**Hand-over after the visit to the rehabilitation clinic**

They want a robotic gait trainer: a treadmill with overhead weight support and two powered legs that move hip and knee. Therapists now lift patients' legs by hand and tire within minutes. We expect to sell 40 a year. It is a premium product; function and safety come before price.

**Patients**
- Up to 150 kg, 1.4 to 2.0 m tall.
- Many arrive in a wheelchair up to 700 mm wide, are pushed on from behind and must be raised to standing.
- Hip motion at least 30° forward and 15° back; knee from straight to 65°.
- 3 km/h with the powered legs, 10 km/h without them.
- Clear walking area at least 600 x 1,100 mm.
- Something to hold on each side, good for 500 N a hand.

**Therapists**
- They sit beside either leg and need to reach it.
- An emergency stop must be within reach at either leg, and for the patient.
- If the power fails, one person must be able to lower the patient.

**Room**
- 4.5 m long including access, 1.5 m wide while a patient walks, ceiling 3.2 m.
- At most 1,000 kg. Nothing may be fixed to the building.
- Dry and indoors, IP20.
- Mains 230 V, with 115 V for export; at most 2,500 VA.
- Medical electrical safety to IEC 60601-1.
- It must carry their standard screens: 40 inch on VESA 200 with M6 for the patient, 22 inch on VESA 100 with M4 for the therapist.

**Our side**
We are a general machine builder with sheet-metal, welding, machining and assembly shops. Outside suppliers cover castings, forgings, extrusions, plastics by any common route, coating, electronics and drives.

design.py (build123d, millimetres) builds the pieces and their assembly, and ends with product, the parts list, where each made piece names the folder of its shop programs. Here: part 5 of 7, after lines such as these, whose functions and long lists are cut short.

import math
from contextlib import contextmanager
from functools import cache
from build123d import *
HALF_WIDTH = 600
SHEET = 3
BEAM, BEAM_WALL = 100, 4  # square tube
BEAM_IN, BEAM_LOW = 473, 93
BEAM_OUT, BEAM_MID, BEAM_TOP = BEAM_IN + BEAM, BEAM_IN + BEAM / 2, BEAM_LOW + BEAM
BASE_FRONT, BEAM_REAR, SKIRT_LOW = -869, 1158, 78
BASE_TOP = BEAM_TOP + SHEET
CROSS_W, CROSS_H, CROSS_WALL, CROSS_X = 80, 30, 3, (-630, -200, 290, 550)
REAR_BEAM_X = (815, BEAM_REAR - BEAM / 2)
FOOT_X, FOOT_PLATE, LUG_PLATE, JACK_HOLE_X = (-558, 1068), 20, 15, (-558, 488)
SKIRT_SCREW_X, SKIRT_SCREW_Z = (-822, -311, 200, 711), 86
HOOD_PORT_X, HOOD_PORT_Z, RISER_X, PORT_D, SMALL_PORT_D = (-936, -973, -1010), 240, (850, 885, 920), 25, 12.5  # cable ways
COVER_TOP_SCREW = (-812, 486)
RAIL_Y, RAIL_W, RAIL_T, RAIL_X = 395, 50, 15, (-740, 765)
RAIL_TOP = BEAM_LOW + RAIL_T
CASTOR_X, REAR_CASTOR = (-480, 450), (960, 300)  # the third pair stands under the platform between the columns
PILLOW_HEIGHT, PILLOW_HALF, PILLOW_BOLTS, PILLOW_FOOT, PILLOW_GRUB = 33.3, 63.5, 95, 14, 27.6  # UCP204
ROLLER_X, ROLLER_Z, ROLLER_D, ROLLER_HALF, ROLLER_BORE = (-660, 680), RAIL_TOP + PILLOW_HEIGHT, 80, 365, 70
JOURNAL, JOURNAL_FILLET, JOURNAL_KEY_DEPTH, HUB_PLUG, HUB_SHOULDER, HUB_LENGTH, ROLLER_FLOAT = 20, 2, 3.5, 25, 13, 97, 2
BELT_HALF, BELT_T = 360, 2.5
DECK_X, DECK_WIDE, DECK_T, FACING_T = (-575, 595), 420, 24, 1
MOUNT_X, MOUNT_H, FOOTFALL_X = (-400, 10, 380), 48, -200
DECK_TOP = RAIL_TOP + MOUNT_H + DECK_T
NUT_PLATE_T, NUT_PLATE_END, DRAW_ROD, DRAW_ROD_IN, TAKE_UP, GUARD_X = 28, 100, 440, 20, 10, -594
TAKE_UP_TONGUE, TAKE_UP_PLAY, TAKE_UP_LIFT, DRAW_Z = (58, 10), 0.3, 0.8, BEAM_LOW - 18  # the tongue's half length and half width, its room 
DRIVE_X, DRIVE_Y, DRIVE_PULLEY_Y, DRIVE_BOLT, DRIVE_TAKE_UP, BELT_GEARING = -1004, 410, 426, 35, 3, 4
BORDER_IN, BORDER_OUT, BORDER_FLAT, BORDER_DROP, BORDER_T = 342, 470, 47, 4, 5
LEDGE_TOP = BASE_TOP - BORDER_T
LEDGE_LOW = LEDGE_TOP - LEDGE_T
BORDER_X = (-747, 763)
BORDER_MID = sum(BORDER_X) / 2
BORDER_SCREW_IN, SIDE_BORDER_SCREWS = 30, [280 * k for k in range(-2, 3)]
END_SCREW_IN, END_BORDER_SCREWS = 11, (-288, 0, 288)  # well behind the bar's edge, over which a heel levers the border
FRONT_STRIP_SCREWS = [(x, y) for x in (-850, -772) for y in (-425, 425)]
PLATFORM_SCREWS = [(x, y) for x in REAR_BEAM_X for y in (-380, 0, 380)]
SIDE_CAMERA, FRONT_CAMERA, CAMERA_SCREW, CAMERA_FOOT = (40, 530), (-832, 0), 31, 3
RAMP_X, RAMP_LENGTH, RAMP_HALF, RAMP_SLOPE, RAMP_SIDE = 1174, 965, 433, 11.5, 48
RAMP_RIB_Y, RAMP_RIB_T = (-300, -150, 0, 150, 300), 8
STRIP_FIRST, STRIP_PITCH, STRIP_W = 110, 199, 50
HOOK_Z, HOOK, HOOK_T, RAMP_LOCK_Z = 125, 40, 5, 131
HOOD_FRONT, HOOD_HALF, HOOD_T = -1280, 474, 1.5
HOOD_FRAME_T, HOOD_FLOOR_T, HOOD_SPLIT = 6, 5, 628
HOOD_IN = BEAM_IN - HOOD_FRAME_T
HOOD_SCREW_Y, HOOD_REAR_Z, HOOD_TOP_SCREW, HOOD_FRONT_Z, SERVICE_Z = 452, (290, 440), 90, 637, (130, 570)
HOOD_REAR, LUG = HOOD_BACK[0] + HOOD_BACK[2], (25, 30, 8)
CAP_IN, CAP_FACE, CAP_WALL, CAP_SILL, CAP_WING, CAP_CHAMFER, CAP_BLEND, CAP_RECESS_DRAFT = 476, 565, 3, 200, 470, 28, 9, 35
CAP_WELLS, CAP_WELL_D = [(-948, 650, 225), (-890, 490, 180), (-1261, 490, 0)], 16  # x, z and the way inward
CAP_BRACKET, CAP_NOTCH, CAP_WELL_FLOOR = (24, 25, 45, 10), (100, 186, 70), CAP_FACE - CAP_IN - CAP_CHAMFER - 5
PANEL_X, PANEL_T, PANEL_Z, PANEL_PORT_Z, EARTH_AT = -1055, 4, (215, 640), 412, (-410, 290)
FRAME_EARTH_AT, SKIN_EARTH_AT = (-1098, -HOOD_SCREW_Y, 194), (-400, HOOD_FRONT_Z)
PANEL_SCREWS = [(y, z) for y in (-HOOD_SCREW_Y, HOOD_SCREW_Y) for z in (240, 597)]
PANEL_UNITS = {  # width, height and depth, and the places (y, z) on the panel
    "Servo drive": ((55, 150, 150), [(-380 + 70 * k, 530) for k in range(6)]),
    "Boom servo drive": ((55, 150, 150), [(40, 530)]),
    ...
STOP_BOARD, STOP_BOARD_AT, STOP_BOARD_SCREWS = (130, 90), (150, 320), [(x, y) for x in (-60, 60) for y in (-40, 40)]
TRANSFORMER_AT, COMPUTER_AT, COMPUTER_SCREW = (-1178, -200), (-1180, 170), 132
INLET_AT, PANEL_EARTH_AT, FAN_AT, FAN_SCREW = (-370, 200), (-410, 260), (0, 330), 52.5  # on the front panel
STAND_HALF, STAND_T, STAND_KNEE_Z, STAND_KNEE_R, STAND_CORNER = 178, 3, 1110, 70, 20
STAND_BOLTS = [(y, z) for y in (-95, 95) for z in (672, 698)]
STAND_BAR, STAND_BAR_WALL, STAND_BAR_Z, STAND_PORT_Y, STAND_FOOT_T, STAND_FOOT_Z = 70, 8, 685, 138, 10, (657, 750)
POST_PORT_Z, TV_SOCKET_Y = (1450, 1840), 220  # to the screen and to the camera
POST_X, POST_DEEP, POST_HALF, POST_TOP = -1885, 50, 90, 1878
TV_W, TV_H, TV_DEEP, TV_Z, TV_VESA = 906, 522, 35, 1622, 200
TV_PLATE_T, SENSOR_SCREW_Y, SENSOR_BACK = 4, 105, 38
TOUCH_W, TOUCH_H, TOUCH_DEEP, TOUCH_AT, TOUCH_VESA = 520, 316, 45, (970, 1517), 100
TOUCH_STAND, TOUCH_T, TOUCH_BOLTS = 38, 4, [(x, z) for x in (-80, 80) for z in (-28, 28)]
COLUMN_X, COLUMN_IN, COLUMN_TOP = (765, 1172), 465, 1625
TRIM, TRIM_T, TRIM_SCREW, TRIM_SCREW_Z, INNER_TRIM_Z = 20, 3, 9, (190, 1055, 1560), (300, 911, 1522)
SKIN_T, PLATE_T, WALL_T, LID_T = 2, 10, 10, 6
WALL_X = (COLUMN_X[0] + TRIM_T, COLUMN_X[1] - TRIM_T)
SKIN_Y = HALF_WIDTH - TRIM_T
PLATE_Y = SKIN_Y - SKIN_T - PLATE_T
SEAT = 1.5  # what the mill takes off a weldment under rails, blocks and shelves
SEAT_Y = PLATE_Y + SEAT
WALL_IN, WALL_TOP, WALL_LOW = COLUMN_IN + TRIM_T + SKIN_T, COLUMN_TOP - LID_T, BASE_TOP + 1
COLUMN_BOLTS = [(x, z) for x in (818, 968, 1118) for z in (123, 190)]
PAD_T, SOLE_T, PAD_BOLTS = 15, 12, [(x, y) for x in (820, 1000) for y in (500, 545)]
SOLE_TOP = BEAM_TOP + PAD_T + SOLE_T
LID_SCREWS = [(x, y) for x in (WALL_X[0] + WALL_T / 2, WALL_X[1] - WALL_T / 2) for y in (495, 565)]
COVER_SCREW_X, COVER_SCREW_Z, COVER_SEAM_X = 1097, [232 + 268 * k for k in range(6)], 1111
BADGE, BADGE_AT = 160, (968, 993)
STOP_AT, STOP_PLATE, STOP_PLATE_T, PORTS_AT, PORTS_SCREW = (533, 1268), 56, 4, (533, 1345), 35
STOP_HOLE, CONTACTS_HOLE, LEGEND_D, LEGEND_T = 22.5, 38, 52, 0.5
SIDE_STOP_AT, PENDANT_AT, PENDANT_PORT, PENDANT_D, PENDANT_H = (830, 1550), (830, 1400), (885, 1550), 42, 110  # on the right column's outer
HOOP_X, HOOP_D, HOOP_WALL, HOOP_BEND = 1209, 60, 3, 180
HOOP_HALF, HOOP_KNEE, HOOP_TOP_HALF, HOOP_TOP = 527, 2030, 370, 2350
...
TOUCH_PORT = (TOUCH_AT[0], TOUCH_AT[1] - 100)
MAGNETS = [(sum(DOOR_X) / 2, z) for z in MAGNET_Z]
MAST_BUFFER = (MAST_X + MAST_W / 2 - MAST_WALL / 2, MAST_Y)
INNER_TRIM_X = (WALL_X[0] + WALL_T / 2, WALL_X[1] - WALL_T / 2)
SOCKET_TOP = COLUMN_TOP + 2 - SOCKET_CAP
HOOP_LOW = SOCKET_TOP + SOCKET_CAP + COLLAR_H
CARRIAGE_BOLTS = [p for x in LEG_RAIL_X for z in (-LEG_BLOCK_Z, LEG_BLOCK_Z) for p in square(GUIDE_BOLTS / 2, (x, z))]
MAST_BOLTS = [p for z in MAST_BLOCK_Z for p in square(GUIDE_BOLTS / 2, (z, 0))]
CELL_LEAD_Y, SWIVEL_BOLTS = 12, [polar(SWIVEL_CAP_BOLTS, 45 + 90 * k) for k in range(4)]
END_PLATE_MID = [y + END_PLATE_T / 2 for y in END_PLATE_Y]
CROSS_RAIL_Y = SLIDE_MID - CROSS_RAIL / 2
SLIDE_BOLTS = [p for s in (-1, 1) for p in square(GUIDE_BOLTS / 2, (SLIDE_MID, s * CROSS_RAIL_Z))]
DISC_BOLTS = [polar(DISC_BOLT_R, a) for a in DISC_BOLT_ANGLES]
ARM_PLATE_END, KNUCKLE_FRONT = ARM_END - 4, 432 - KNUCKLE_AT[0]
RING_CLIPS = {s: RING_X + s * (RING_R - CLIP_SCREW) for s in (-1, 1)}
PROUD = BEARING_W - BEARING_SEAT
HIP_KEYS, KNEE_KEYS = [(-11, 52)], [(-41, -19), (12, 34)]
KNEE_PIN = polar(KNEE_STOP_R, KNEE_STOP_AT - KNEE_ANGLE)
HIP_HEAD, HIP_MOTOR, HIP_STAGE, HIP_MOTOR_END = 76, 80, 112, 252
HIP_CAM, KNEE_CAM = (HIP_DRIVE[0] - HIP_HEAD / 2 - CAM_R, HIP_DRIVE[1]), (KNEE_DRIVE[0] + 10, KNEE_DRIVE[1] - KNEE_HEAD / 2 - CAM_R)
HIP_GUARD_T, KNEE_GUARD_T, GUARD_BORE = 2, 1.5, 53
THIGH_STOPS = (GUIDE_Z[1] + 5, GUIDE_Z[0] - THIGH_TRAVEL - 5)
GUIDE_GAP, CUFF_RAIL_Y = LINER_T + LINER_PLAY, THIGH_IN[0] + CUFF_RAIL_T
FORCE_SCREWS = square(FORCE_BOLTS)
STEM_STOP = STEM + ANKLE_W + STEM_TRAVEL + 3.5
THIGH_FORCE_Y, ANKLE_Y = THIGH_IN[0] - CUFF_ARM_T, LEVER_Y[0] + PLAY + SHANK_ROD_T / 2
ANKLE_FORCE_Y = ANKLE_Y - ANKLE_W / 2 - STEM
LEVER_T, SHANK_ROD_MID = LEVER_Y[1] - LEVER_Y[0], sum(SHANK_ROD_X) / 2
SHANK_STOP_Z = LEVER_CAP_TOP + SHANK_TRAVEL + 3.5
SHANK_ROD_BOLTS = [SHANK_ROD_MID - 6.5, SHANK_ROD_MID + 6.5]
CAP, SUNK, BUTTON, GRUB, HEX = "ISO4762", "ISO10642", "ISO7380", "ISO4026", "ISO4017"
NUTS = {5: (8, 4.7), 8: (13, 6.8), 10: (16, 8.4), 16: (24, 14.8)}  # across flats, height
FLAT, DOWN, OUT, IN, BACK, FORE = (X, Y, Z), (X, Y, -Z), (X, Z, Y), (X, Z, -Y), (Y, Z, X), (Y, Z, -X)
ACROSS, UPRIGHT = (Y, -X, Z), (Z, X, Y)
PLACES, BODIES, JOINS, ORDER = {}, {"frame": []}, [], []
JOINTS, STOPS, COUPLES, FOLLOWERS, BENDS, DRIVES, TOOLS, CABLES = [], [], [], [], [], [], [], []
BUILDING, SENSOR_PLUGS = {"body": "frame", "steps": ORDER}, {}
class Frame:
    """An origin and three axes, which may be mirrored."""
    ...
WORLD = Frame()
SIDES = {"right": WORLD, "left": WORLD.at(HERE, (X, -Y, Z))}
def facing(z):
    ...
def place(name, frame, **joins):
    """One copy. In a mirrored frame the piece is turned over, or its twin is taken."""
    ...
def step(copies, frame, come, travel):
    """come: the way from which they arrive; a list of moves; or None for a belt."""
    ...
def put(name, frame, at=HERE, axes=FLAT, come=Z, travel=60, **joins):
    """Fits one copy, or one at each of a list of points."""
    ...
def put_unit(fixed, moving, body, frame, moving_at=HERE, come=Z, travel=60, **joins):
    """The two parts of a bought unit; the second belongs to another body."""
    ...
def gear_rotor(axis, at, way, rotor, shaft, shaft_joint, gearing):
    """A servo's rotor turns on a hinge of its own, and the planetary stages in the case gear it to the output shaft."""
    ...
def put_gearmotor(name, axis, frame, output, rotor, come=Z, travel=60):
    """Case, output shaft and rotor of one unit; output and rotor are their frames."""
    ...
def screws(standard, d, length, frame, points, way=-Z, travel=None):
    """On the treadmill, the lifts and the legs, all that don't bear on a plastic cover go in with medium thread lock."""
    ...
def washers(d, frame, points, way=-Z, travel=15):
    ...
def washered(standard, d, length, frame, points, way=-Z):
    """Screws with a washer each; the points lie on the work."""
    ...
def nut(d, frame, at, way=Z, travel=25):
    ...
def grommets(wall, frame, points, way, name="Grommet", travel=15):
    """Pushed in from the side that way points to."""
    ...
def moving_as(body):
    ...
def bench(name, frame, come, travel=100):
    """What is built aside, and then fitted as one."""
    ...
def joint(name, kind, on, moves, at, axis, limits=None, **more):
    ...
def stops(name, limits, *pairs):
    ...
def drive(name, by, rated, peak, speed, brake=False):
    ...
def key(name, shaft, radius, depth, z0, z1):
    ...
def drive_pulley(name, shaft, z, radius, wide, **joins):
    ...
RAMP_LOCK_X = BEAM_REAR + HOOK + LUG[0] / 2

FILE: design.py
def weld_base():
    members = put("Cross member", WORLD, [(x, 0, BEAM_LOW - CROSS_H / 2) for x in CROSS_X], ACROSS)
    beams = [put("Side beam", side, (0, BEAM_MID, BEAM_LOW + BEAM / 2), weld=members) for side in SIDES.values()]
    rear = put("Rear beam", WORLD, [(x, 0, BEAM_LOW + BEAM / 2) for x in REAR_BEAM_X], ACROSS, travel=120, weld=beams)
    hook = put("Ramp hook", WORLD, (BEAM_REAR + HOOK, 0, HOOK_Z), ACROSS, X, weld=rear[1])
    frames, (top, normal), seat_z = [], hood_top_screw(), BEAM_LOW - FOOT_PLATE - WASHERS[16][2]
    for side, beam in zip(SIDES.values(), beams):
        put("Frame lug", side, (RAMP_LOCK_X, RAMP_RIB_Y[-1] - RAMP_RIB_T / 2, RAMP_LOCK_Z), IN, X, weld=hook)
        put("Deck rail", side, (0, RAIL_Y, BEAM_LOW), travel=120, weld=[*members, rear[0]])
        put("Tension lug", side, (BEAM_REAR, RAIL_Y, 0), BACK, X, weld=rear[1])
        put("Castor bar", side, (0, REAR_CASTOR[1], BEAM_LOW), come=-Z, weld=rear)
        put("Border ledge", side, (0, BEAM_IN, LEDGE_LOW), (X, -Y, Z), weld=beam)
        put("Foot plate", side, [(x, BEAM_MID, BEAM_LOW - FOOT_PLATE) for x in FOOT_X], come=-Z, weld=beam)
        put("Skirt lug", side, [(x, HALF_WIDTH - SHEET, SKIRT_LOW) for x in SKIRT_SCREW_X], come=Y, weld=beam)
        put("Joining plate", side, (0, BEAM_OUT, 0), OUT, Y, weld=beam)
        put("Column pad", side, (0, 0, BEAM_TOP), weld=beam)
        frames.append(put("Hood frame", side, (0, HOOD_IN, 0), OUT, -X, 200, weld=beam))
        put("Hood end floor", side, ((HOOD_FRONT + HOOD_REAR) / 2, BEAM_IN, SKIRT_LOW), come=Y, weld=frames[-1])
        lugs = [((HOOD_REAR - HOOD_T, z), -X) for z in HOOD_REAR_Z] + [((HOOD_FRONT + HOOD_T, z), X) for z in (HOOD_FRONT_Z, *SERVICE_Z)] + [((PANEL_X, z), X) for _, z in PANEL_SCREWS[:2]]
        for (x, z), inward in [*lugs, (polar(-HOOD_T, HOOD_SLOPE, top), Vector(-normal[0], 0, -normal[1]))]:
            put("Frame lug", side, (x, HOOD_SCREW_Y, z), (Y.cross(inward), Y, inward), -Y, weld=frames[-1])
    put("Frame lug", WORLD, FRAME_EARTH_AT, come=Y, weld=frames[1])
    put("Pulley guard", WORLD, (GUARD_X, 0, 0), BACK, travel=120, weld=[members[0], beams[0]])
    put("Front bar", WORLD, (0, 0, LEDGE_LOW), weld=beams)
    put("Rear bar", WORLD, (0, 0, LEDGE_LOW), weld=[*beams, rear[0]])
    floor = put("Hood floor", WORLD, (0, 0, SKIRT_LOW), come=-Z, weld=[*frames, members[0]])
    put("Belt drive bracket", WORLD, (DRIVE_X, DRIVE_Y, ROLLER_Z), OUT, weld=floor)
    bar = put("Stand bar", WORLD, (HOOD_FRONT + HOOD_T + STAND_BAR / 2, 0, STAND_BAR_Z), ACROSS, -X, 100, weld=frames)
    for side, frame in zip(SIDES.values(), frames):
        grommets(frame, side, [(x, HOOD_IN, HOOD_PORT_Z) for x in HOOD_PORT_X], -Y)
        for x in FOOT_X:
            with bench(f"foot {len(PLACES.get('Levelling foot', [])) + 1}", side, -Z, 70):
                put("Levelling foot", side, (x, BEAM_MID, 0))
                nut(16, side, (x, BEAM_MID, seat_z - NUTS[16][1]), travel=80)
                washers(16, side, [(x, BEAM_MID, seat_z)], travel=70)
        put("Transport castor", side, level([*[(x, RAIL_Y) for x in CASTOR_X], REAR_CASTOR], BEAM_LOW), come=-Z)
    return bar


def fit_treadmill():
    rollers, tubes, both, through = list(zip(("front roller", "rear roller"), ROLLER_X)), [], (-RAIL_Y, RAIL_Y), 2 * DECK_WIDE + 20
    put("Deck mount", WORLD, [(x, y, RAIL_TOP) for x in MOUNT_X for y in both], travel=110)
    put("Footfall sensor", WORLD, [(FOOTFALL_X, y, RAIL_TOP) for y in both], travel=110)
    with bench("treadmill", WORLD, Z, 130):  # rollers and deck go into the endless belt first, and all is lowered into the base as one
        walking = put("Walking belt", WORLD, (0, BELT_HALF, ROLLER_Z), IN)
        for name, x in rollers:
            with bench(name, WORLD, Y, through), moving_as(name):
                tubes.append(put("Roller tube", WORLD, (x, -ROLLER_HALF, ROLLER_Z), UPRIGHT))
                for side in SIDES.values():
                    put("Roller hub", side, (x, ROLLER_HALF, ROLLER_Z), UPRIGHT, Y, weld=tubes[-1])
        with bench("deck", WORLD, Y, through):
            put("Deck facing", WORLD, (0, 0, DECK_TOP), glue=put("Deck", WORLD, (0, 0, DECK_TOP - DECK_T)))
        for name, x in rollers:
            for side in SIDES.values():
                pillow, shoulder = side.at((x, RAIL_Y, ROLLER_Z), OUT), ROLLER_HALF + HUB_SHOULDER + JOURNAL_FILLET + ROLLER_FLOAT - RAIL_Y
                put_unit("Pillow block", "Pillow inner ring", name, pillow, (0, 0, shoulder), travel=100)
                with moving_as(name):
                    screws(GRUB, 5, 4, pillow, [(-JOURNAL / 2 - 4, 0, shoulder + PILLOW_GRUB)], X)
        with moving_as("front roller"):
            shaft = WORLD.at((ROLLER_X[0], DRIVE_PULLEY_Y, ROLLER_Z), UPRIGHT)
            key("Key 6x28", shaft, JOURNAL / 2, JOURNAL_KEY_DEPTH, 3, 31)
            driven = drive_pulley("Roller pulley", shaft, 0, JOURNAL / 2, 34)
    screws(SUNK, 8, 35, WORLD, [(x, y, DECK_TOP) for x in MOUNT_X for y in both])
    nut_plates = put("Roller nut plate", WORLD, [(ROLLER_X[1], y, RAIL_TOP) for y in both], come=-Z)
    washered(CAP, 10, 30, WORLD, [(*p, RAIL_TOP + PILLOW_FOOT) for x in ROLLER_X for y in both for p in either_side((x, y), PILLOW_BOLTS / 2)])
    for y, plate in zip(both, nut_plates):
        draw = WORLD.at((BEAM_REAR + LUG_PLATE, y, DRAW_Z), BACK)
        nut(10, draw, (0, 0, -LUG_PLATE), -Z)  # locks the setting
        put("Draw rod", draw, (0, 0, ROLLER_X[1] + NUT_PLATE_END - DRAW_ROD_IN + DRAW_ROD - draw.origin.X), travel=DRAW_ROD + 10, glue=plate)  # with thread lock
        put("Washer M10", draw, travel=40)
        put("Draw nut", draw, (0, 0, WASHERS[10][2]), travel=40)
    flange = WORLD.at((DRIVE_X, DRIVE_Y, ROLLER_Z), UPRIGHT)
    case, out, rotor = put_gearmotor("Belt gearmotor", "belt", flange, flange, flange, come=[Z * -60, X * 720])
    washered(CAP, 6, 20, flange, level(square(DRIVE_BOLT), 10))
    with moving_as("belt motor"):
        start = DRIVE_PULLEY_Y - DRIVE_Y
        key("Key 6x28", flange, JOURNAL / 2, JOURNAL_KEY_DEPTH, start + 3, start + 31)
        driver = drive_pulley("Drive pulley", flange, start, JOURNAL / 2, 34)
    belt = put("Roller drive belt", WORLD, (0, DRIVE_PULLEY_Y + 2, ROLLER_Z), OUT, None)
    for name, body, x in (("belt", "front roller", ROLLER_X[0]), ("rear roller", "rear roller", ROLLER_X[1]), ("belt motor", "belt motor", DRIVE_X)):
        joint(name, "hinge", "frame", body, (x, 0, ROLLER_Z), Y)
    COUPLES.append({"follows": "belt motor", "drive": "belt", "between": [driver, driven], "belt": belt})
    COUPLES.append({"follows": "rear roller", "drive": "belt", "between": tubes[::-1], "belt": walking})
    gear_rotor("belt", flange.origin, Y, rotor, out, "belt motor", BELT_GEARING)
    drive("belt", (case, rotor), 4.8 * BELT_GEARING * 0.95, 14.4 * BELT_GEARING * 0.95, 3000 * 6 / BELT_GEARING)


def fit_camera(frame, cover):
    grommets(cover, frame, [HERE], Z, "Small grommet")
    put("Gait camera", frame)
    screws(BUTTON, 4, 12, frame, [(0, s * CAMERA_SCREW, CAMERA_FOOT) for s in (-1, 1)], travel=70)


def fit_base_covers():
    for side in SIDES.values():
        cover = put("Right side cover", side, (0, HALF_WIDTH, BASE_TOP), come=Y, travel=140)
        screws(BUTTON, 5, 12, side, [(x, HALF_WIDTH, SKIRT_SCREW_Z) for x in SKIRT_SCREW_X], -Y)
        screws(BUTTON, 4, 8, side, [(*COVER_TOP_SCREW, BASE_TOP)])
        fit_camera(side.at((*SIDE_CAMERA, BASE_TOP), (-Y, X, Z)), cover)
        put("Side border", side, (BORDER_MID, BORDER_OUT, LEDGE_TOP), (X, -Y, Z), travel=150)
    put("End border", WORLD, (BORDER_X[0], 0, LEDGE_TOP), (-Y, X, Z))
    put("End border", WORLD, (BORDER_X[1], 0, LEDGE_TOP), ACROSS)
    fit_camera(WORLD.at((*FRONT_CAMERA, BASE_TOP)), put("Front strip", WORLD, (0, 0, LEDGE_TOP)))
    inset = BORDER_OUT - BORDER_SCREW_IN
    sides = [(BORDER_MID + x, y) for y in (-inset, inset) for x in SIDE_BORDER_SCREWS]
    ends = [(x, y) for x in (BORDER_X[0] + END_SCREW_IN, BORDER_X[1] - END_SCREW_IN) for y in END_BORDER_SCREWS]
    screws(SUNK, 6, 12, WORLD, level(sides + ends + FRONT_STRIP_SCREWS, BASE_TOP))
    screws(SUNK, 4, 10, WORLD, level(PLATFORM_SCREWS, BASE_TOP))
    slope = WORLD.at((RAMP_X, 0, BASE_TOP)).turned(Y, RAMP_SLOPE)
    with bench("ramp", WORLD, Z):
        ramp = put("Ramp", slope)
        put("Ramp rib", WORLD, [(RAMP_X, y - RAMP_RIB_T / 2, 0) for y in RAMP_RIB_Y], OUT, -Z, weld=ramp)
        put("Grip strip", slope, [(STRIP_FIRST + STRIP_PITCH * k, 0, 0) for k in range(5)], glue=ramp)
    for side in SIDES.values():
        screws(CAP, 5, 16, side, [(RAMP_LOCK_X, RAMP_RIB_Y[-1] + RAMP_RIB_T / 2, RAMP_LOCK_Z)], -Y)


# ---------------------------------------------------------------- hood, electrics, stand and screen
def fit_hood_ends():
    """Each comes off from outside, and bares the cables and the belt drive's bolts."""
    for name, side in SIDES.items():
        face = side.at((0, BEAM_IN, 0), OUT)
        with bench(f"{name} hood end", side, Y, 140):
            end = put("Left hood end", side, (0, CAP_IN, 0), OUT)
            for x, z, inward in CAP_WELLS:
                put("Hood end bracket", face.at((x, z, 0)).turned(Z, inward), come=-Z, travel=100, glue=end)
        screws(CAP, 6, 16, face, [(x, z, CAP_BRACKET[3]) for x, z, _ in CAP_WELLS], travel=110)


def fit_hood(bar):
    floor = WORLD.at((0, 0, SKIRT_LOW + HOOD_FLOOR_T))
    put("Isolating transformer", floor, (*TRANSFORMER_AT, 0), come=-X, travel=220)
    screws(CAP, 8, 110, floor, [(*TRANSFORMER_AT, 95)])
    nut(8, floor, (*TRANSFORMER_AT, -HOOD_FLOOR_T), -Z)
    put("Computer", floor, (*COMPUTER_AT, 0), come=-X, travel=220)
    screws(CAP, 5, 8, floor, [(COMPUTER_AT[0], COMPUTER_AT[1] + s * COMPUTER_SCREW, 3) for s in (-1, 1)])
    panel = WORLD.at((PANEL_X, 0, 0), FORE)
    grommets(put("Electrical panel", panel, come=Y, travel=580), panel, level(PANEL_PORTS, PANEL_T), Z, travel=230)
    screws(CAP, 5, 10, panel, level(PANEL_SCREWS, PANEL_T), travel=230)
    for name, (_, places) in PANEL_UNITS.items():
        put(name, panel, level(places, PANEL_T), travel=220)
    screws(CAP, 4, 8, panel, level([p for name in PANEL_UNITS for p in panel_screws(name)], PANEL_T + 3))
    put("Earth stud", panel, (*EARTH_AT, PANEL_T))
    nut(5, panel, (*EARTH_AT, 0), -Z)
    put("Earth stud", WORLD, Vector(FRAME_EARTH_AT) + Z * LUG[2], travel=20)
    board = panel.at((*STOP_BOARD_AT, PANEL_T))
    put("Board spacer", board, level(STOP_BOARD_SCREWS, 0), travel=220)
    put("Stop board", board, (0, 0, SENSOR_GAP), travel=220)
    screws(BUTTON, 3, 10, board, level(STOP_BOARD_SCREWS, SENSOR_GAP + BOARD_T))
    front = WORLD.at((HOOD_FRONT + HOOD_T, 0, 0), FORE)
    put("Hood skin", WORLD, travel=620)
    grommets(bar, front, [(STAND_PORT_Y, STAND_BAR_Z + 10, HOOD_T)], Z, "Cable sleeve", 80)
    put("Earth stud", front, (*SKIN_EARTH_AT, HOOD_T))
    nut(5, front, (*SKIN_EARTH_AT, 0), -Z)
    (x, z), (nx, nz), both = *hood_top_screw(), (-HOOD_SCREW_Y, HOOD_SCREW_Y)
    screws(BUTTON, 5, 10, WORLD, [(HOOD_REAR, y, h) for y in both for h in HOOD_REAR_Z], -X)
    screws(BUTTON, 5, 10, WORLD, [(x, y, z) for y in both], Vector(-nx, 0, -nz))
    with bench("service panel", front, Z):
        put("Service panel", front)
        for name, at in (("Mains inlet", INLET_AT), ("Fan", FAN_AT)):
            put(name, front, (*at, 0), come=-Z)
        screws(BUTTON, 4, 8, front, level(either_side(INLET_AT, 32) + square(FAN_SCREW, FAN_AT), HOOD_T))
        put("Earth stud", front, (*PANEL_EARTH_AT, HOOD_T))
        nut(5, front, (*PANEL_EARTH_AT, 0), -Z)
    screws(BUTTON, 5, 10, front, [(y, h, HOOD_T) for y in both for h in (HOOD_FRONT_Z, *SERVICE_Z)])


def fit_stand():
    def wall(name, side, half, taper, way, come, **joins):
        along = Vector(1, taper).normalized()
        return put(name, side, Vector(STAND_REAR, half) - along * STAND_REAR, (along, Z, Z.cross(along) * way), come, **joins)

    plate = WORLD.at((POST_X, 0, TV_Z), BACK)
    with bench("stand", WORLD, Vector(-2, 0, 1).normalized(), 260):
        bottom = put("Stand bottom", WORLD)
        inner = [wall("Stand slot wall", side, slot_half(STAND_REAR), SLOT_TAPER, 1, Z, weld=bottom) for side in SIDES.values()]
        put("Stand slot end", WORLD, (SLOT_END - 0.6, 0, 0), FORE, weld=[bottom, *inner])
        outer = [wall("Stand side", side, stand_half(STAND_REAR), STAND_TAPER, -1, Y, weld=bottom) for side in SIDES.values()]
        put("Stand foot", WORLD, (HOOD_FRONT, 0, 0), FORE, X, weld=inner + outer)
        top = put("Stand top", WORLD, weld=inner + outer)
        post = put("Screen post", WORLD, (POST_X - POST_DEEP / 2, 0, STAND_KNEE_Z), (Z, -Y, X), weld=[top, bottom])
        put("Screen plate", plate, travel=80, weld=post)
    screws(CAP, 8, 20, WORLD, [(HOOD_FRONT - STAND_FOOT_T, *p) for p in STAND_BOLTS], X)
    grommets(post, WORLD, [(POST_X - POST_DEEP / 2, POST_HALF, POST_PORT_Z[0])], Y)
    grommets(post, WORLD, [(POST_X - POST_DEEP, 0, POST_PORT_Z[1])], -X)
    put("Depth camera", WORLD, (POST_X - SENSOR_BACK, 0, TV_Z + SHELF_Z), (-Y, X, Z))
    screws(CAP, 4, 12, plate, [(s * SENSOR_SCREW_Y, SHELF_Z - TV_PLATE_T, -SENSOR_BACK) for s in (-1, 1)], Y)
    put("Patient screen", plate, (0, 0, TV_PLATE_T))
    screws(CAP, 6, 12, plate, level(square(TV_VESA / 2), 0), Z)


# ---------------------------------------------------------------- columns, lifts and weight support
def fit_column(name, side):
    with bench(f"{name} column", side, Z, 160):
        at, axes = ((0, PLATE_Y + PLATE_T, 0), IN) if name == "right" else ((0, PLATE_Y, 0), OUT)
        plate = put(f"{name.title()} column plate", side, at, axes)
        front = put("Column front wall", side, (WALL_X[0], 0, 0), BACK, -Y, weld=plate)
        rear = put(f"{name.title()} rear wall", side, (WALL_X[1] - WALL_T, 0, 0), BACK, -Y, weld=plate)
        sole = put("Column sole", side, (0, 0, BEAM_TOP + PAD_T), come=-Y, travel=130, weld=[plate, front, rear])
        put("Cover lug", side, [(COVER_SCREW_X, WALL_IN, z) for z in COVER_SCREW_Z], OUT, -Y, weld=rear)
        lug = put("Loom lug", side, LOOM_AT, come=-Y, travel=130, weld=[plate, front])
        if name == "left":
            put("Stop button plate", side, (WALL_X[1], *STOP_AT), BACK, X, weld=rear)
        socket = put("Hoop socket", side, (HOOP_X, HOOP_HALF, SOCKET_LOW), UPRIGHT, X, weld=rear)
        put("Socket cap", side, (HOOP_X, HOOP_HALF, SOCKET_TOP), weld=socket)
    screws(SUNK, 10, 20, side, on_face(COLUMN_BOLTS, PLATE_Y + PLATE_T), -Y)
    screws(CAP, 12, 25, side, level(PAD_BOLTS, SOLE_TOP))  # sole and pad are masked bare, and earth the column
    grommets(sole, side, [(x, BEAM_MID, SOLE_TOP) for x in RISER_X], Z, "Long grommet", 40)
    grommets(lug, side, [Vector(LOOM_AT) + Z * LOOM_LUG_T], Z)
    return plate, front


def fit_rail(name, side, x, start, length, heights, body):
    rail = side.at((x, SEAT_Y, 0), IN)
    put(name, rail, (0, start, 0), travel=130)
    screws(CAP, 6, 20, rail, [(0, z, RAIL_SCREW_SEAT) for z in rail_screws(start, length)], travel=130)
    with moving_as(body):
        for z in heights:
            put("Rail block", rail, (0, z, 0), come=Y, travel=COLUMN_TOP + 50 - z)


def fit_stage(name, mount, parts, shaft, rotor):
    """A coupling on the end of a shaft, and beyond it a gearbox on its shelf. parts: each piece of the gearbox, with its body and its frame."""
    with moving_as(rotor):
        coupling = put("Coupling", mount, (0, 0, 4 + MOTOR_SHELF_T), come=-Z, clamp=shaft)
    with bench(name, mount, -Z):
        put("Motor shelf", mount, (0, 0, MOTOR_SHELF_T))
        copies = []
        for part, body, frame in parts:
            with moving_as(body):
                copies.append(place(part, frame))
        step(copies, mount, -Z, 60)
        screws(CAP, 5, 25, mount, level(GEARBOX_BOLTS, MOTOR_SHELF_T))
    JOINS.append([coupling, copies[1], "clamp"])
    return copies


def leg_drive(name, face, shaft, rotor):
    return fit_stage(f"{name} motor", face, [("Lift gearmotor", "frame", face), ("Lift gearmotor shaft", rotor, face), ("Lift gearmotor rotor", f"{name} rotor", face)], shaft, rotor)


def boom_drive(name, face, shaft, rotor):
    """Between motor and screw, a bevel gearbox leads a shaft out to the handwheel."""
    out, motor_face = WORLD.at((WHEEL_AT[0], SCREW_Y, WHEEL_AT[1]), UPRIGHT), face.at((0, 0, -BEVEL_STAGE))
    release = WORLD.at((KNOB_HOLE[0], SCREW_Y, KNOB_HOLE[1]), UPRIGHT)
    _, through, across = fit_stage(f"{name} bevel gearbox", face, [("Bevel gearbox", "frame", face), ("Bevel through shaft", rotor, face), ("Bevel side shaft", "handwheel", out)], shaft, rotor)
    joint("handwheel", "hinge", "frame", "handwheel", out.origin, Y)
    COUPLES.append({"follows": "handwheel", "drive": rotor, "ratio": 1, "between": [across, through], "unit": True})
    joint("brake release", "slide", "frame", "brake release", release.origin, Y, (0, RELEASE_STROKE), holds_by="hand")
    turning = [("Boom gearmotor shaft", rotor, motor_face), ("Boom gearmotor rotor", f"{name} rotor", motor_face)]
    return fit_stage(f"{name} motor", motor_face, [("Boom gearmotor", "frame", motor_face.at(HERE, (X, -Y, Z))), *turning, ("Brake release", "brake release", release)], through, rotor)[:3]


def fit_lift(name, side, body, lift, z, screw, runner, lead, limits, stop, fit_drive):
    """A screw between two bearing shelves, its nut under the moving body, and its drive beyond the first shelf."""
    x, *shelves, _ = lift
    way, length, rotor = math.copysign(1, shelves[1] - shelves[0]), abs(shelves[1] - shelves[0]), f"{name} screw"
    near, housing = side.at((x, SCREW_Y, shelves[0]), (X, Y, Z * way)), side.at((x, SCREW_Y, z))
    shoulder, under, buffers = near.at((0, 0, LIFT_FLOAT * (way < 0))), housing.at((0, 0, -NUT_BLOCK[2] / 2)), []
    with bench(f"{name} drive", side, -Y, 180):
        with moving_as(rotor):
            spindle = place(screw, shoulder)
        with moving_as(body):
            flange = place(runner, under)
            step([spindle, flange], side, Z, 60)
            put(f"{runner} block", housing, axes=DOWN, travel=max(shelves) + 100 - z)
            screws(CAP, 6, 25, under, level(NUT_FLANGE_BOLTS, -NUT_FLANGE_T), Z)
        for end, journal in ((near, shoulder), (near.at((0, 0, length), DOWN), shoulder.at((0, 0, length - LIFT_FLOAT), DOWN))):
            bearing = "Foot bearing" if end.way(Z).Z > 0 else "Lift bearing"
            _, inner = put_unit(f"{bearing} outer", f"{bearing} inner", rotor, journal.at((0, 0, -LIFT_BEARING_W)), come=-Z)
            JOINS.append([inner, spindle, "press"])
            put("Bearing shelf", end, come=-Z)
            buffers.append(put(stop, end, (0, BUFFER_OFFSET, 0), travel=20))
        case, out, servo_copy = fit_drive(name, near.at((0, 0, -MOTOR_FACE)), spindle, rotor)
    screws(SUNK, 8, 25, side, on_face(shelf_bolts(*lift), PLATE_Y + PLATE_T), -Y)
    with moving_as(body):
        screws(CAP, 8, 60, housing, on_face(NUT_BLOCK_BOLTS, NUT_BLOCK_SINK - NUT_BLOCK[1] / 2), Y)
    joint(name, "slide", "frame", body, housing.origin, Z, limits)
    joint(rotor, "hinge", "frame", rotor, housing.origin, -Z)
    COUPLES.append({"follows": rotor, "drive": name, "ratio": 360 / lead, "between": [spindle, flange], "unit": True})
    gear_rotor(name, housing.origin, -Z, servo_copy, out, rotor, LIFT_GEARING)
    # Set by the drive's current limit; motor and screw give 4400 N on the boom, 13600 on a leg. Downward a leg's drive only brakes, and the cuff sensors stop it.
    drive(name, (case, servo_copy), LIFT_LIMIT, LIFT_LIMIT, 3000 / LIFT_GEARING * lead / 60, True)
    return buffers


BOOM_FRAME = WORLD.at((MAST_X, MAST_Y, BOOM_LOW)).turned(Z, 180 + BOOM_TURN)
NOSE_FRAME = BOOM_FRAME.at((BOOM_REACH, 0, NOSE_LOW - BOOM_LOW))

def fit_mast():
    fit_rail("Mast rail", WORLD, MAST_X, MAST_RAIL_Z, MAST_RAIL, [MAST_LOW + z for z in MAST_BLOCK_Z], "mast")
    sole = put("Buffer", WORLD, (*MAST_BUFFER, SOLE_TOP), travel=20)
    put("Limit switch", WORLD, on_face(MAST_SWITCHES, PLATE_Y), IN, -Y, 130)
    lean = math.radians(BOOM_MITRE)
    with moving_as("mast"):
        with bench("mast", WORLD, [Y * -2 * SEAT, Z * (COLUMN_TOP + 20 - MAST_LOW)]):
            mast = put("Mast", WORLD, (MAST_X, MAST_Y, MAST_LOW), (Z, -X, -Y))
            ear = put("Mast ear", WORLD, (MAST_SCREW_X, CARRIAGE_Y[1], MAST_NUT_Z), IN, -X, weld=mast)
            cap = put("Mast cap", BOOM_FRAME, (0, 0, MAST_TOP - BOOM_LOW), weld=mast)
            front = put("Corner front band", BOOM_FRAME, come=X, weld=cap)
            boom = put("Boom", BOOM_FRAME, (0, 0, BOOM_H / 2), come=X, travel=260, weld=[cap, front])
            nose = put("Boom nose", NOSE_FRAME, come=X, travel=170, weld=boom)
            slant = Vector(math.sin(lean), 0, math.cos(lean))
            put("Boom end", BOOM_FRAME, (BOOM_ENDS[1] - BOOM_H / 2 * math.tan(lean), 0, 0), (slant, Y, Y.cross(slant)), X, 40, weld=boom)
            rear = put("Corner rear band", BOOM_FRAME, weld=front)
            for s in (-1, 1):
                put("Corner plate", BOOM_FRAME, (0, s * CORNER_HALF, 0), (X, Z, Y * s), Y * s, weld=[cap, front, rear])
            grommets(mast, WORLD, [(MAST_X + MAST_W / 2, MAST_Y, MAST_LOW + MAST_PORT)], X, "Small grommet")
        screws(CAP, 6, 12, WORLD, [(MAST_X - x, BLOCK_Y + SEAT - MAST_WALL, MAST_LOW + z) for z, x in MAST_BOLTS], Y, 130)
    buffers = fit_lift("boom lift", WORLD, "mast", BOOM_LIFT, MAST_NUT_Z, "Lead screw", "Lead nut", MAST_LEAD, LIFT_RANGE, "Buffer", boom_drive)
    stops("boom lift", LIFT_RANGE, (mast, sole), (ear, buffers[0]))
    return nose


def fit_hanger(nose):
    hub_frame, top, under = WORLD.at((HANGER_X, 0, HUB_TOP)), NOSE_FRAME.at((0, 0, NOSE_H)), NOSE_FRAME.at((0, 0, SPINDLE_LOW - 1 - NOSE_LOW), DOWN)
    with moving_as("mast"):
        put("Swivel bush", NOSE_FRAME, come=-Z, press=nose)
        screws(BUTTON, 10, 12, NOSE_FRAME, [(NOSE_PLUG_X, -CELL_LEAD_Y, 0)], Z)
        _, ball = put_unit("Detent body", "Detent ball", "detent ball", NOSE_FRAME.at((-DETENT_R, 0, HUB_TOP + LOCK_T + 0.5 - NOSE_LOW)), (0, 0, math.sqrt(DETENT_BALL**2 - DETENT_HOLE**2) / 2 - 0.5), -Z)
        put("Load cell", NOSE_FRAME, (0, 0, CELL_SEAT))
        put_unit("Thrust bearing seat", "Thrust bearing washer", "hanger", NOSE_FRAME.at((0, 0, CELL_SEAT + CELL_H)), (0, 0, THRUST_H - 4))
    with moving_as("hanger"):
        put("Swivel spindle", NOSE_FRAME, travel=140)
    with moving_as("mast"):
        with bench("swivel cap", top, Z):
            put("Swivel bush", top, (0, 0, SWIVEL_CAP[1] - SWIVEL_BUSH[1]), press=put("Swivel cap", top))
        screws(CAP, 6, 25, top, level(SWIVEL_BOLTS, SWIVEL_CAP[0]))
    with moving_as("hanger"):
        plate = put("Lock plate", NOSE_FRAME, (0, 0, HUB_TOP - NOSE_LOW), come=-Z, travel=90)
        with bench("hanger", WORLD, -Z):
            hub = put("Hanger hub", hub_frame.turned(Z, 45))
            arms = [put("Hanger arm", hub_frame.turned(Z, 45 + 90 * k), (0, -SPIDER_T / 2, 0), OUT, X, weld=hub) for k in range(4)]
            bars = [put("Hanger bar", side, (HANGER_X, BAR_Y - BAR_T / 2, BAR_LOW + BAR_H / 2), OUT, -Z, weld=pair) for side, pair in zip(SIDES.values(), (arms[:2], arms[2:]))]
        put("Spindle plate", under)
        screws(CAP, 8, 25, under, level(SPINDLE_BOLTS, SPINDLE_PLATE[1]))
    with moving_as("mast"):
        put("Hub cone", NOSE_FRAME, travel=100)
        screws(CAP, 4, 12, NOSE_FRAME, level(CONE_SCREWS, NOSE_H + 4))
    joint("hanger swivel", "hinge", "mast", "hanger", hub_frame.origin, Z, holds_by=[ball, plate])
    joint("detent", "slide", "mast", "detent ball", NOSE_FRAME.point((-DETENT_R, 0, 0)), Z, (0, 2.2))
    FOLLOWERS.append({"joint": "detent", "between": [ball, plate], "toward": -1})
    TOOLS.append({"on": hub, "at": [HANGER_X, 0, BAR_LOW + BAR_H], "payload_kg": 150})
    return bars


def fit_plunger(name, body, frame):
    _, pin = put_unit("Index plunger", "Index pin", name, frame)
    joint(name, "slide", body, name, frame.origin, Z, (0, INDEX_STROKE), holds_by="hand")  # a hand lifts the pin, and the spring inside the unit holds it down
    return pin


def fit_cross_slide(name, side, wall):
    carriage, slide, centre = f"{name} carriage", f"{name} slide", side.at((0, 0, CARRIAGE_Z))
    brushes = [put("Slot brush", side, (WALL_X[0] + WALL_T, CROSS_PORT[0], 0), (Y * s, Z, X), [X * 5, Y * -120], glue=wall) for s in (1, -1)]
    for x in LEG_RAIL_X:
        fit_rail("Leg rail", side, x, LEG_RAIL_Z, LEG_RAIL, [CARRIAGE_Z - LEG_BLOCK_Z, CARRIAGE_Z + LEG_BLOCK_Z], carriage)
    put("Limit switch", side, on_face(LEG_SWITCHES, PLATE_Y), IN, -Y, 130)
    with moving_as(carriage):
        with bench(f"{name} cross slide", side, -X, 170):
            face = centre.at((CROSS_PLATE_X + SEAT, 0, 0), (Z, Y, -X))
            cross = put("Cross plate", centre, (CROSS_PLATE_X, 0, 0), BACK)
            plate = put("Carriage plate", centre, (0, CARRIAGE_Y[1], 0), IN, X, weld=cross)
            strip = put("Index strip", centre, (WIDTH_PIN_X, SLIDE_MID, STRIP_Z), come=-X, weld=cross)
            grommets(cross, centre, [(CROSS_PLATE_X, *CROSS_PORT)], -X)
            put("Cross rail", face, [(s * CROSS_RAIL_Z, CROSS_RAIL_Y, 0) for s in (-1, 1)])
            screws(CAP, 6, 20, face, [(s * CROSS_RAIL_Z, y, RAIL_SCREW_SEAT) for s in (-1, 1) for y in rail_screws(CROSS_RAIL_Y, CROSS_RAIL)])
            with moving_as(slide):
                put("Rail block", face, [(s * CROSS_RAIL_Z, SLIDE_MID, 0) for s in (-1, 1)], come=-Y, travel=200)
                body = put("Slide block", centre, (SLIDE_X[1], SLIDE_MID, 0), IN, -X)
                screws(CAP, 6, 30, centre, [(SLIDE_X[0] + SLIDE_SINK, *p) for p in SLIDE_BOLTS], X)
            ends = put("Slide end plate", centre, [(CROSS_PLATE_X, y, 0) for y in END_PLATE_Y], OUT, -X)
            screws(SUNK, 6, 30, centre, [(CROSS_PLATE_X + CROSS_PLATE_T, y, z) for y in END_PLATE_MID for z in END_PLATE_BOLTS], -X)
        screws(CAP, 6, 20, centre, on_face(CARRIAGE_BOLTS, CARRIAGE_Y[0]), Y)
    BENDS.extend([brush, plate] for brush in brushes)
    buffers = fit_lift(f"{name} leg height", side, carriage, LEG_LIFT, CARRIAGE_Z, "Ball screw", "Ball nut", LEG_LEAD, HEIGHT_RANGE, "Tall buffer", leg_drive)
    stops(f"{name} leg height", HEIGHT_RANGE, *[(plate, buffer) for buffer in buffers])
    stops(f"{name} hip width", WIDTH_RANGE, *[(body, end) for end in ends])
    return body, strip


def lock_width(name, side, strip):
    slide, centre = f"{name} slide", side.at((0, SLIDE_MID, CARRIAGE_Z))
    with moving_as(slide):
        pin = fit_plunger(f"{name} width pin", slide, centre.at((WIDTH_PIN_X, 0, SLIDE_NOSE_Z[1])))
    joint(f"{name} hip width", "slide", f"{name} carriage", slide, centre.point((SLIDE_X[1], 0, 0)), side.way(Y), WIDTH_RANGE, holds_by=[pin, strip], after={f"{name} width pin": INDEX_STROKE})


def fit_stop(back, t, come):
    """A stop button on a panel that thick; its contacts are screwed on from behind."""
    put("Stop legend", back, (0, 0, t))
    put("Stop button", back, (0, 0, t + LEGEND_T))
    put("Stop contacts", back, come=come)


def close_column(name, side, plate):
    skin_frame = side.at((0, SKIN_Y - SKIN_T, 0), OUT)
    if name == "left":
        magnets = put("Door magnet", side, on_face(MAGNETS, PLATE_Y), OUT, Y, glue=plate)
        grommets(plate, side, on_face([TOUCH_PORT], PLATE_Y), -Y, "Long grommet", 130)
        fit_stop(side.at((WALL_X[1], *STOP_AT), BACK), STOP_PLATE_T, [Z * -20, X * -100])
        ports = side.at((WALL_X[1], *PORTS_AT), BACK)
        put("Data ports", ports)
        screws(BUTTON, 4, 12, ports, [(0, s * PORTS_SCREW, 2) for s in (-1, 1)])
    skin = put(f"{name.title()} column skin", skin_frame)
    put(f"{name.title()} column lid", side, (0, 0, WALL_TOP), come=Y, travel=140)
    screws(BUTTON, 5, 16, side, level(LID_SCREWS, COLUMN_TOP))
    for x, way in zip(COLUMN_X, (X, -X)):
        put("Outer trim", side, (x, HALF_WIDTH, 0), (way, -Y, Z), Y)
    screws(SUNK, 4, 12, side, on_face(TRIM_SCREWS, HALF_WIDTH), -Y)
    if name == "left":
        put("Cable door", skin_frame, magnet=magnets)
        put("Name plate", skin_frame, (*BADGE_AT, SKIN_T), glue=skin)
        mount = skin_frame.at((*TOUCH_AT, SKIN_T))
        with bench("touchscreen", mount, Z):
            put("Touchscreen", mount, (0, 0, TOUCH_STAND))
            put("Touchscreen bracket", mount, come=-Z)
            screws(CAP, 4, 12, mount, level(square(TOUCH_VESA / 2), TOUCH_STAND - TOUCH_T), Z)
        screws(CAP, 4, 16, side, on_face(TOUCH_SCREWS, PLATE_Y), Y, 150)
    else:
        fit_stop(skin_frame.at((*SIDE_STOP_AT, 0)), SKIN_T, [Z * -140])
        grommets(skin, skin_frame, [(*PENDANT_PORT, SKIN_T)], Z, "Small grommet")
        with bench("pendant", side, Y):
            grip = side.at((PENDANT_AT[0], SKIN_Y + PENDANT_D / 2 + 1, PENDANT_AT[1]))
            pendant = put("Stop pendant", grip)
            put("Pendant magnet", grip, (0, -PENDANT_D / 2 - 1, -PENDANT_H / 2), OUT, -Y, 15, glue=pendant, magnet=skin)
            put("Stop button", grip)
        with moving_as("handwheel"):
            shaft = side.at((WHEEL_AT[0], WHEEL_Y, WHEEL_AT[1]), UPRIGHT)
            key("Key 5x20", shaft, 7, 3, 2, 22)
            drive_pulley("Handwheel", shaft, 0, 7, WHEEL_HUB)
    put("Column inner strip", side, (0, WALL_IN - SKIN_T, 0), OUT, -Y)
    put("Column inner cover", side, (0, WALL_IN - SKIN_T, 0), OUT, -Y)
    screws(BUTTON, 5, 10, side, [(COVER_SCREW_X, WALL_IN - SKIN_T, z) for z in COVER_SCREW_Z], Y)
    for x, way in zip(COLUMN_X, (X, -X)):
        put("Inner trim", side, (x, COLUMN_IN, 0), (way, Y, Z), -Y, 200)
    screws(SUNK, 4, 12, side, [(x, COLUMN_IN, z) for x in INNER_TRIM_X for z in INNER_TRIM_Z], Y)


def fit_hoop():
    with bench("hoop", WORLD, Z):
        hoop = put("Hoop", WORLD, (HOOP_X, 0, HOOP_LOW))
        put("Hoop foot", WORLD, [(HOOP_X, y, HOOP_LOW - COLLAR_H) for y in (-HOOP_HALF, HOOP_HALF)], come=-Z, weld=hoop)
    screws(CAP, 16, 35, WORLD, [(HOOP_X, y, SOCKET_TOP) for y in (-HOOP_HALF, HOOP_HALF)], Z, 180)


# ---------------------------------------------------------------- legs
def leg_frames(side):
    """The arm, the thigh and the shank, each from its own axis."""
    arm = side.at(HIP)
    thigh = arm.turned(Y, -HIP_ANGLE)
    return arm, thigh, thigh.at((0, 0, -THIGH)).turned(Y, -KNEE_ANGLE)


def force_frames(side):
    """The two force sensors, each from its outer face."""
    _, thigh, shank = leg_frames(side)
    return thigh.at((THIGH_FORCE_AT[0], THIGH_FORCE_Y, THIGH_FORCE_AT[1]), IN), shank.at((0, ANKLE_FORCE_Y, -SHANK), (Z, X, -Y))


def fit_bearings(shaft, shaft_copy, ends, body, carrier):
    """A bearing on each end of a joint's shaft, and the sensor's magnet in the outer end."""
    for z, come in ((ends[0] - BEARING_SEAT, -Z), (ends[1] - PROUD, Z)):
        with moving_as(carrier):
            _, inner = put_unit("Joint bearing outer", "Joint bearing inner", body, shaft.at((0, 0, z)), come=come, travel=25)
        JOINS.append([inner, shaft_copy, "press"])
    end = shaft.at((0, 0, ends[1] + LINK_T + 1))
    holder = put("Magnet holder", end, (0, 0, -HOLDER_H), travel=15, glue=shaft_copy)
    put("Angle magnet", end, (0, 0, -MAGNET_H), travel=10, glue=holder)


def fit_cam(plate, at, turn):
    put("Tension cam", plate.at((*at, -CAM_T)).turned(Z, turn), come=-Z, travel=130)
    screws(SUNK, 6, 20, plate, [(*at, LINK_T)])


def fit_sensor(name, plate, centre, angle):
    """The board lies with its parts toward the shaft, and with its plug on the side that its lead comes from."""
    board, holes = plate.at((*centre, LINK_T)).turned(Z, angle), either_side((0, 0), SENSOR_SCREW)
    put("Board spacer", board, level(holes, 0), travel=10)
    across, inward = board.way(Y), board.way(-Z)
    back = Frame(board.point((0, 0, SENSOR_GAP + BOARD_T)), (across.cross(inward), across, inward))
    put("Angle sensor board", back, travel=10, come=-Z)
    SENSOR_PLUGS[name] = via(BUILDING["body"], back, *[(SENSOR_PLUG_X, -SENSOR_BOARD[1] / 2 - out, BOARD_T + 1.5) for out in (14, 0)])
    screws(BUTTON, 3, 12, board, level(holes, SENSOR_GAP + BOARD_T))


def fit_cuff(name, frame, centre, sensor):
    """The shell on the far face of its force sensor, and the cuff in it."""
    shell = put(f"{name} cuff shell", frame, centre, ACROSS, -Y)
    washered(CAP, 6, 25, sensor, level(FORCE_SCREWS, FORCE_H + CUFF_FLOOR))
    put(f"{name} cuff", frame, centre, come=-Y, travel=100, glue=shell)  # it opens, and holds in the shell by hook and loop
    return shell


def fit_thigh_cuff(name, side):
    thigh, sensor, link, body = leg_frames(side)[1], force_frames(side)[0], f"{name} thigh", f"{name} thigh cuff"
    back = thigh.at((0, CUFF_RAIL_Y, 0), IN)
    with moving_as(link):
        rail = put("Cuff rail", back)
        screws(SUNK, 8, 25, back, level(CUFF_RAIL_BOLTS, CUFF_RAIL_T))
    with moving_as(body):
        with bench(body, thigh, -Y):
            arm = put("Cuff arm", thigh, (THIGH_FORCE_AT[0], THIGH_IN[0], THIGH_FORCE_AT[1]), OUT, Y)
            put("Force sensor", sensor)
            screws(SUNK, 6, 25, sensor, level(FORCE_SCREWS, -CUFF_ARM_T), Z)
        knob = put("Cuff knob", thigh, (CUFF_KNOB_X, CUFF_RAIL_Y - 22, THIGH_CUFF_AT[1]), OUT, Y)
        fit_cuff("Thigh", thigh, (THIGH_CUFF_AT[0], CUFF_Y, THIGH_CUFF_AT[1]), sensor)
    joint(f"{name} cuff height", "slide", link, body, back.point((CUFF_KNOB_X, THIGH_CUFF_AT[1], 0)), thigh.way(Z), (0, CUFF_TRAVEL), holds_by=[knob, rail])
    stops(f"{name} cuff height", (0, CUFF_TRAVEL), (arm, rail), (arm, rail))


def fit_ankle_cuff(name, side, foot):
    shank, sensor, link, body = leg_frames(side)[2], force_frames(side)[1], f"{name} shank", f"{name} ankle cuff"
    under, stem_low = shank.at((0, ANKLE_Y, LEVER_END - ANKLE_H), DOWN), -SHANK - STEM_SECTION[1] / 2
    with moving_as(body):
        with bench(body, shank, -Z):
            stem = put("Cuff stem", shank, (0, ANKLE_FORCE_Y, -SHANK))
            put("Force sensor", sensor)
            screws(CAP, 6, 16, sensor, level(FORCE_SCREWS, -STEM_FLANGE), Z)
            end = screws(CAP, 4, 10, shank, [(0, ANKLE_FORCE_Y + STEM_STOP, stem_low)], Z)[0]
    with moving_as(link):
        cap = put("Stem cap", under)
        screws(SUNK, 5, 20, under, level(STEM_CAP_SCREWS, STEM_CAP_T))
        knob = put("Shank knob", shank, (0, ANKLE_Y, stem_low), DOWN, -Z)
    with moving_as(body):
        cuff = fit_cuff("Ankle", shank, (0, CUFF_Y, -SHANK), sensor)
    joint(f"{name} step width", "slide", link, body, shank.point((0, ANKLE_Y, -SHANK)), shank.way(-Y), (0, STEM_TRAVEL), holds_by=[knob, stem])
    stops(f"{name} step width", (0, STEM_TRAVEL), (stem, foot), (end, cap))
    return cuff


def build_arm(name, side):
    arm, thigh, _ = leg_frames(side)
    link, rotor, motor_body = f"{name} arm", f"{name} thigh bar", f"{name} hip motor"
    hinge, inner, outer = side.at((HINGE_X, HIP[1], CARRIAGE_Z)), arm.at((0, -ARM_IN, 0), IN), arm.at((0, ARM_IN, 0), OUT)
    grommets(put("Knuckle", hinge), hinge, [(KNUCKLE_FRONT, KNUCKLE_PORT[0], -KNUCKLE_PORT[1])], -X, "Cable clamp", 50)
    clips = [hinge.at((RING_X + s * RING_R, KNUCKLE_FLAT, 0), (X * -s, Y, Z)) for s in RING_CLIPS]
    for clip in (*clips, hinge.at((RING_X - RING_R, UNDER_CLIP_Y, -KNUCKLE_HALF), (-X, -Z, Y))):
        put("Loom clip", clip, come=Y, travel=40)
        screws(BUTTON, 5, 10, clip, [(CLIP_SCREW, CLIP_T, 0)], -Y)
    discs = []
    for axes in (FLAT, DOWN):
        disc = hinge.turned(Z, DISC_TURN).at(HERE, axes).at((0, 0, KNUCKLE_HALF))
        discs.append(put("Index disc", disc))
        screws(CAP, 8, 40, disc, level(DISC_BOLTS, DISC_T - DISC_SINK))
        put("Flanged bush", disc, (0, 0, DISC_T), travel=25, press=discs[-1])

    def plate_screws(plate):
        screws(SUNK, 8, 25, plate, level(KNUCKLE_BOLTS, LINK_T))
        screws(SUNK, 6, 25, plate, level(ARM_SPACERS, LINK_T))
        screws(SUNK, 5, 20, plate, [(x, ARM_BAR_Z, LINK_T) for x in ARM_BAR_BOLTS])

    put("Arm plate", inner)
    back = arm.at((HIP_DRIVE[0], -ARM_IN, HIP_DRIVE[1]), OUT)
    output, along = back.at((0, 0, HIP_HEAD)), back.at((0, 0, HIP_MOTOR / 2), BACK)
    case, out, servo_copy = put_gearmotor("Hip gearmotor", f"{name} hip", back, output, along, travel=130)
    with moving_as(motor_body):
        key("Key 6x28", output, JOURNAL / 2, JOURNAL_KEY_DEPTH, 5, 33)
        # It slides on by hand, so the gearbox's bearings take no press. High-strength retaining compound (25 MPa, 500 N m here) keeps the reversing load off the key.
        driver = drive_pulley("Hip drive pulley", output, 2, JOURNAL / 2, 34, glue=out)
    put("Arm spacer", arm, on_face(ARM_SPACERS, -ARM_IN), OUT, Y, 130)
    with bench(f"{name} top bar", arm, Z):
        with bench(f"{name} handrail", arm, Z):  # it is set in height and width with the arm, and has no clamp of its own
            top = arm.at((0, 0, HANDRAIL_Z))
            rail = put("Right handrail", top)
            put("Handrail post", arm, [(x, 0, ARM_BAR_Z + ARM_BAR_T / 2) for x in HANDRAIL_POST_X], come=-Z, weld=rail)
            for end, before in (HANDRAIL_PATH[:2], HANDRAIL_PATH[:0:-1]):
                outward = (Vector(end) - Vector(before)).normalized()
                put("Handrail plug", top, Vector(end) + outward * 4, facing(-outward), outward, 20, weld=rail)
        put("Arm top bar", arm, (0, 0, ARM_BAR_Z + ARM_BAR_T / 2), DOWN, -Z)
        screws(SUNK, 8, 30, arm, [(x, 0, ARM_BAR_Z - ARM_BAR_T / 2) for x in HANDRAIL_POST_X], Z)
    plate_screws(inner)
    washered(BUTTON, 6, 20, inner, level(square(HIP_BOX_BOLT, HIP_DRIVE), LINK_T - SLOT_RECESS))
    fit_cam(inner, HIP_CAM, 90)
    put("Hip guard post", inner, level(HIP_GUARD_POSTS, 0), DOWN, -Z, 130)
    put("Earth stud", inner, (*ARM_EARTH_AT, 0), DOWN, -Z, 130)
    put("Hip limit switch", inner, (*HIP_SWITCH, LINK_T), DOWN)
    put("Sensor hub", inner, (*HIP_HUB, 0), DOWN, -Z, 130)
    shaft = thigh.at(HERE, OUT)
    with bench(f"{name} hip shaft", arm, Y, 140), moving_as(rotor):
        axle = put("Hip shaft", shaft)
        key("Key 8x63", shaft, SHAFT_D / 2, KEY_DEPTH, *HIP_KEYS[0])
        bar = put("Thigh bar", shaft, (0, 0, -THIGH_BAR_T / 2), travel=90, press=axle)
        ends = screws(CAP, 6, 12, thigh, [(THIGH_BAR_X[1], 0, z) for z in THIGH_STOPS], -X)
        with moving_as(link):
            guard = put("Hip belt guard", arm, (0, HIP_GUARD_Y, 0), OUT, Y)
            grommets(guard, arm, on_face([HIP_GUARD_PORT], HIP_GUARD_Y + HIP_GUARD_T), Y, "Small grommet")
        driven = put("Hip pulley", shaft, travel=70, press=axle)
        fit_bearings(shaft, axle, (-ARM_IN, ARM_IN), rotor, link)
    screws(BUTTON, 4, 8, arm, on_face(HIP_GUARD_POSTS, HIP_GUARD_Y + HIP_GUARD_T), -Y, 50)
    belt = put("Hip belt", arm, (0, HIP_BELT_Y[0], 0), OUT, None)
    put("Arm plate", outer)
    plate_screws(outer)
    fit_sensor(f"{name} hip", outer, (0, 0), HIP_SENSOR_AT)
    joint(f"{name} hip", "hinge", link, rotor, arm.origin, Y, HIP_RANGE)
    joint(motor_body, "hinge", link, motor_body, output.origin, Y)
    COUPLES.append({"follows": motor_body, "drive": f"{name} hip", "between": [driver, driven], "belt": belt})
    gear_rotor(f"{name} hip", along.origin, along.way(Z), servo_copy, out, motor_body, HIP_GEARING)
    ratio = HIP_GEARING * HIP_TEETH[0] / HIP_TEETH[1]
    torque = 2.39 * ratio * 0.84
    drive(f"{name} hip", (case, servo_copy), torque, torque, 3000 * 6 / ratio)  # the drive's current limit keeps the peak down to this
    return discs, bar, ends

def build_shank(name, thigh, shank):
    rotor, sliding, shaft, lever_frame = f"{name} knee lever", f"{name} shank", shank.at(HERE, OUT), shank.at((0, LEVER_Y[1], 0), IN)
    with moving_as(rotor):
        axle = put("Knee shaft", shaft)
        for ends in KNEE_KEYS:
            key("Key 8x22", shaft, SHAFT_D / 2, KEY_DEPTH, *ends)
        lever = put("Right knee lever", lever_frame, press=axle)
        with moving_as(f"{name} thigh"):
            put("Knee belt guard", thigh, (0, KNEE_GUARD_Y, 0), OUT, Y)
        driven = put("Knee pulley", shaft, press=axle)
        put("Stop pin", shaft, (*KNEE_PIN, THIGH_IN[1] - PROUD - 1 - STOP_PIN_IN), travel=30, press=driven)
        fit_bearings(shaft, axle, THIGH_IN, rotor, f"{name} thigh")
    with moving_as(sliding):
        bar = put("Shank rod", shank, (0, LEVER_Y[0] + PLAY, 0), OUT, -Y)
        end = screws(CAP, 4, 10, shank, [(SHANK_ROD_MID, LEVER_Y[0] + PLAY, SHANK_STOP_Z)], Y)[0]
        foot = put("Ankle block", shank, (0, ANKLE_Y, LEVER_END), DOWN, -Z)
        screws(CAP, 6, 25, shank, [(x, ANKLE_Y, LEVER_END - ANKLE_H + 5) for x in SHANK_ROD_BOLTS], Z)
    with moving_as(rotor):
        cap = put("Lever cap", lever_frame, (0, 0, LEVER_T))
        screws(SUNK, 4, 12, lever_frame, level(LEVER_CAP_SCREWS, LEVER_T + LEVER_CAP_T))
        knob = put("Shank knob", shank, (SHANK_ROD_MID, LEVER_Y[0] + PLAY + SHANK_ROD_T, SHANK_KNOB_Z), OUT, Y)
    joint(f"{name} shank length", "slide", rotor, sliding, shank.point((SHANK_ROD_MID, ANKLE_Y, SHANK_KNOB_Z)), shank.way(-Z), (0, SHANK_TRAVEL), holds_by=[knob, bar])
    stops(f"{name} shank length", (0, SHANK_TRAVEL), (foot, lever), (end, cap))
    return driven, foot
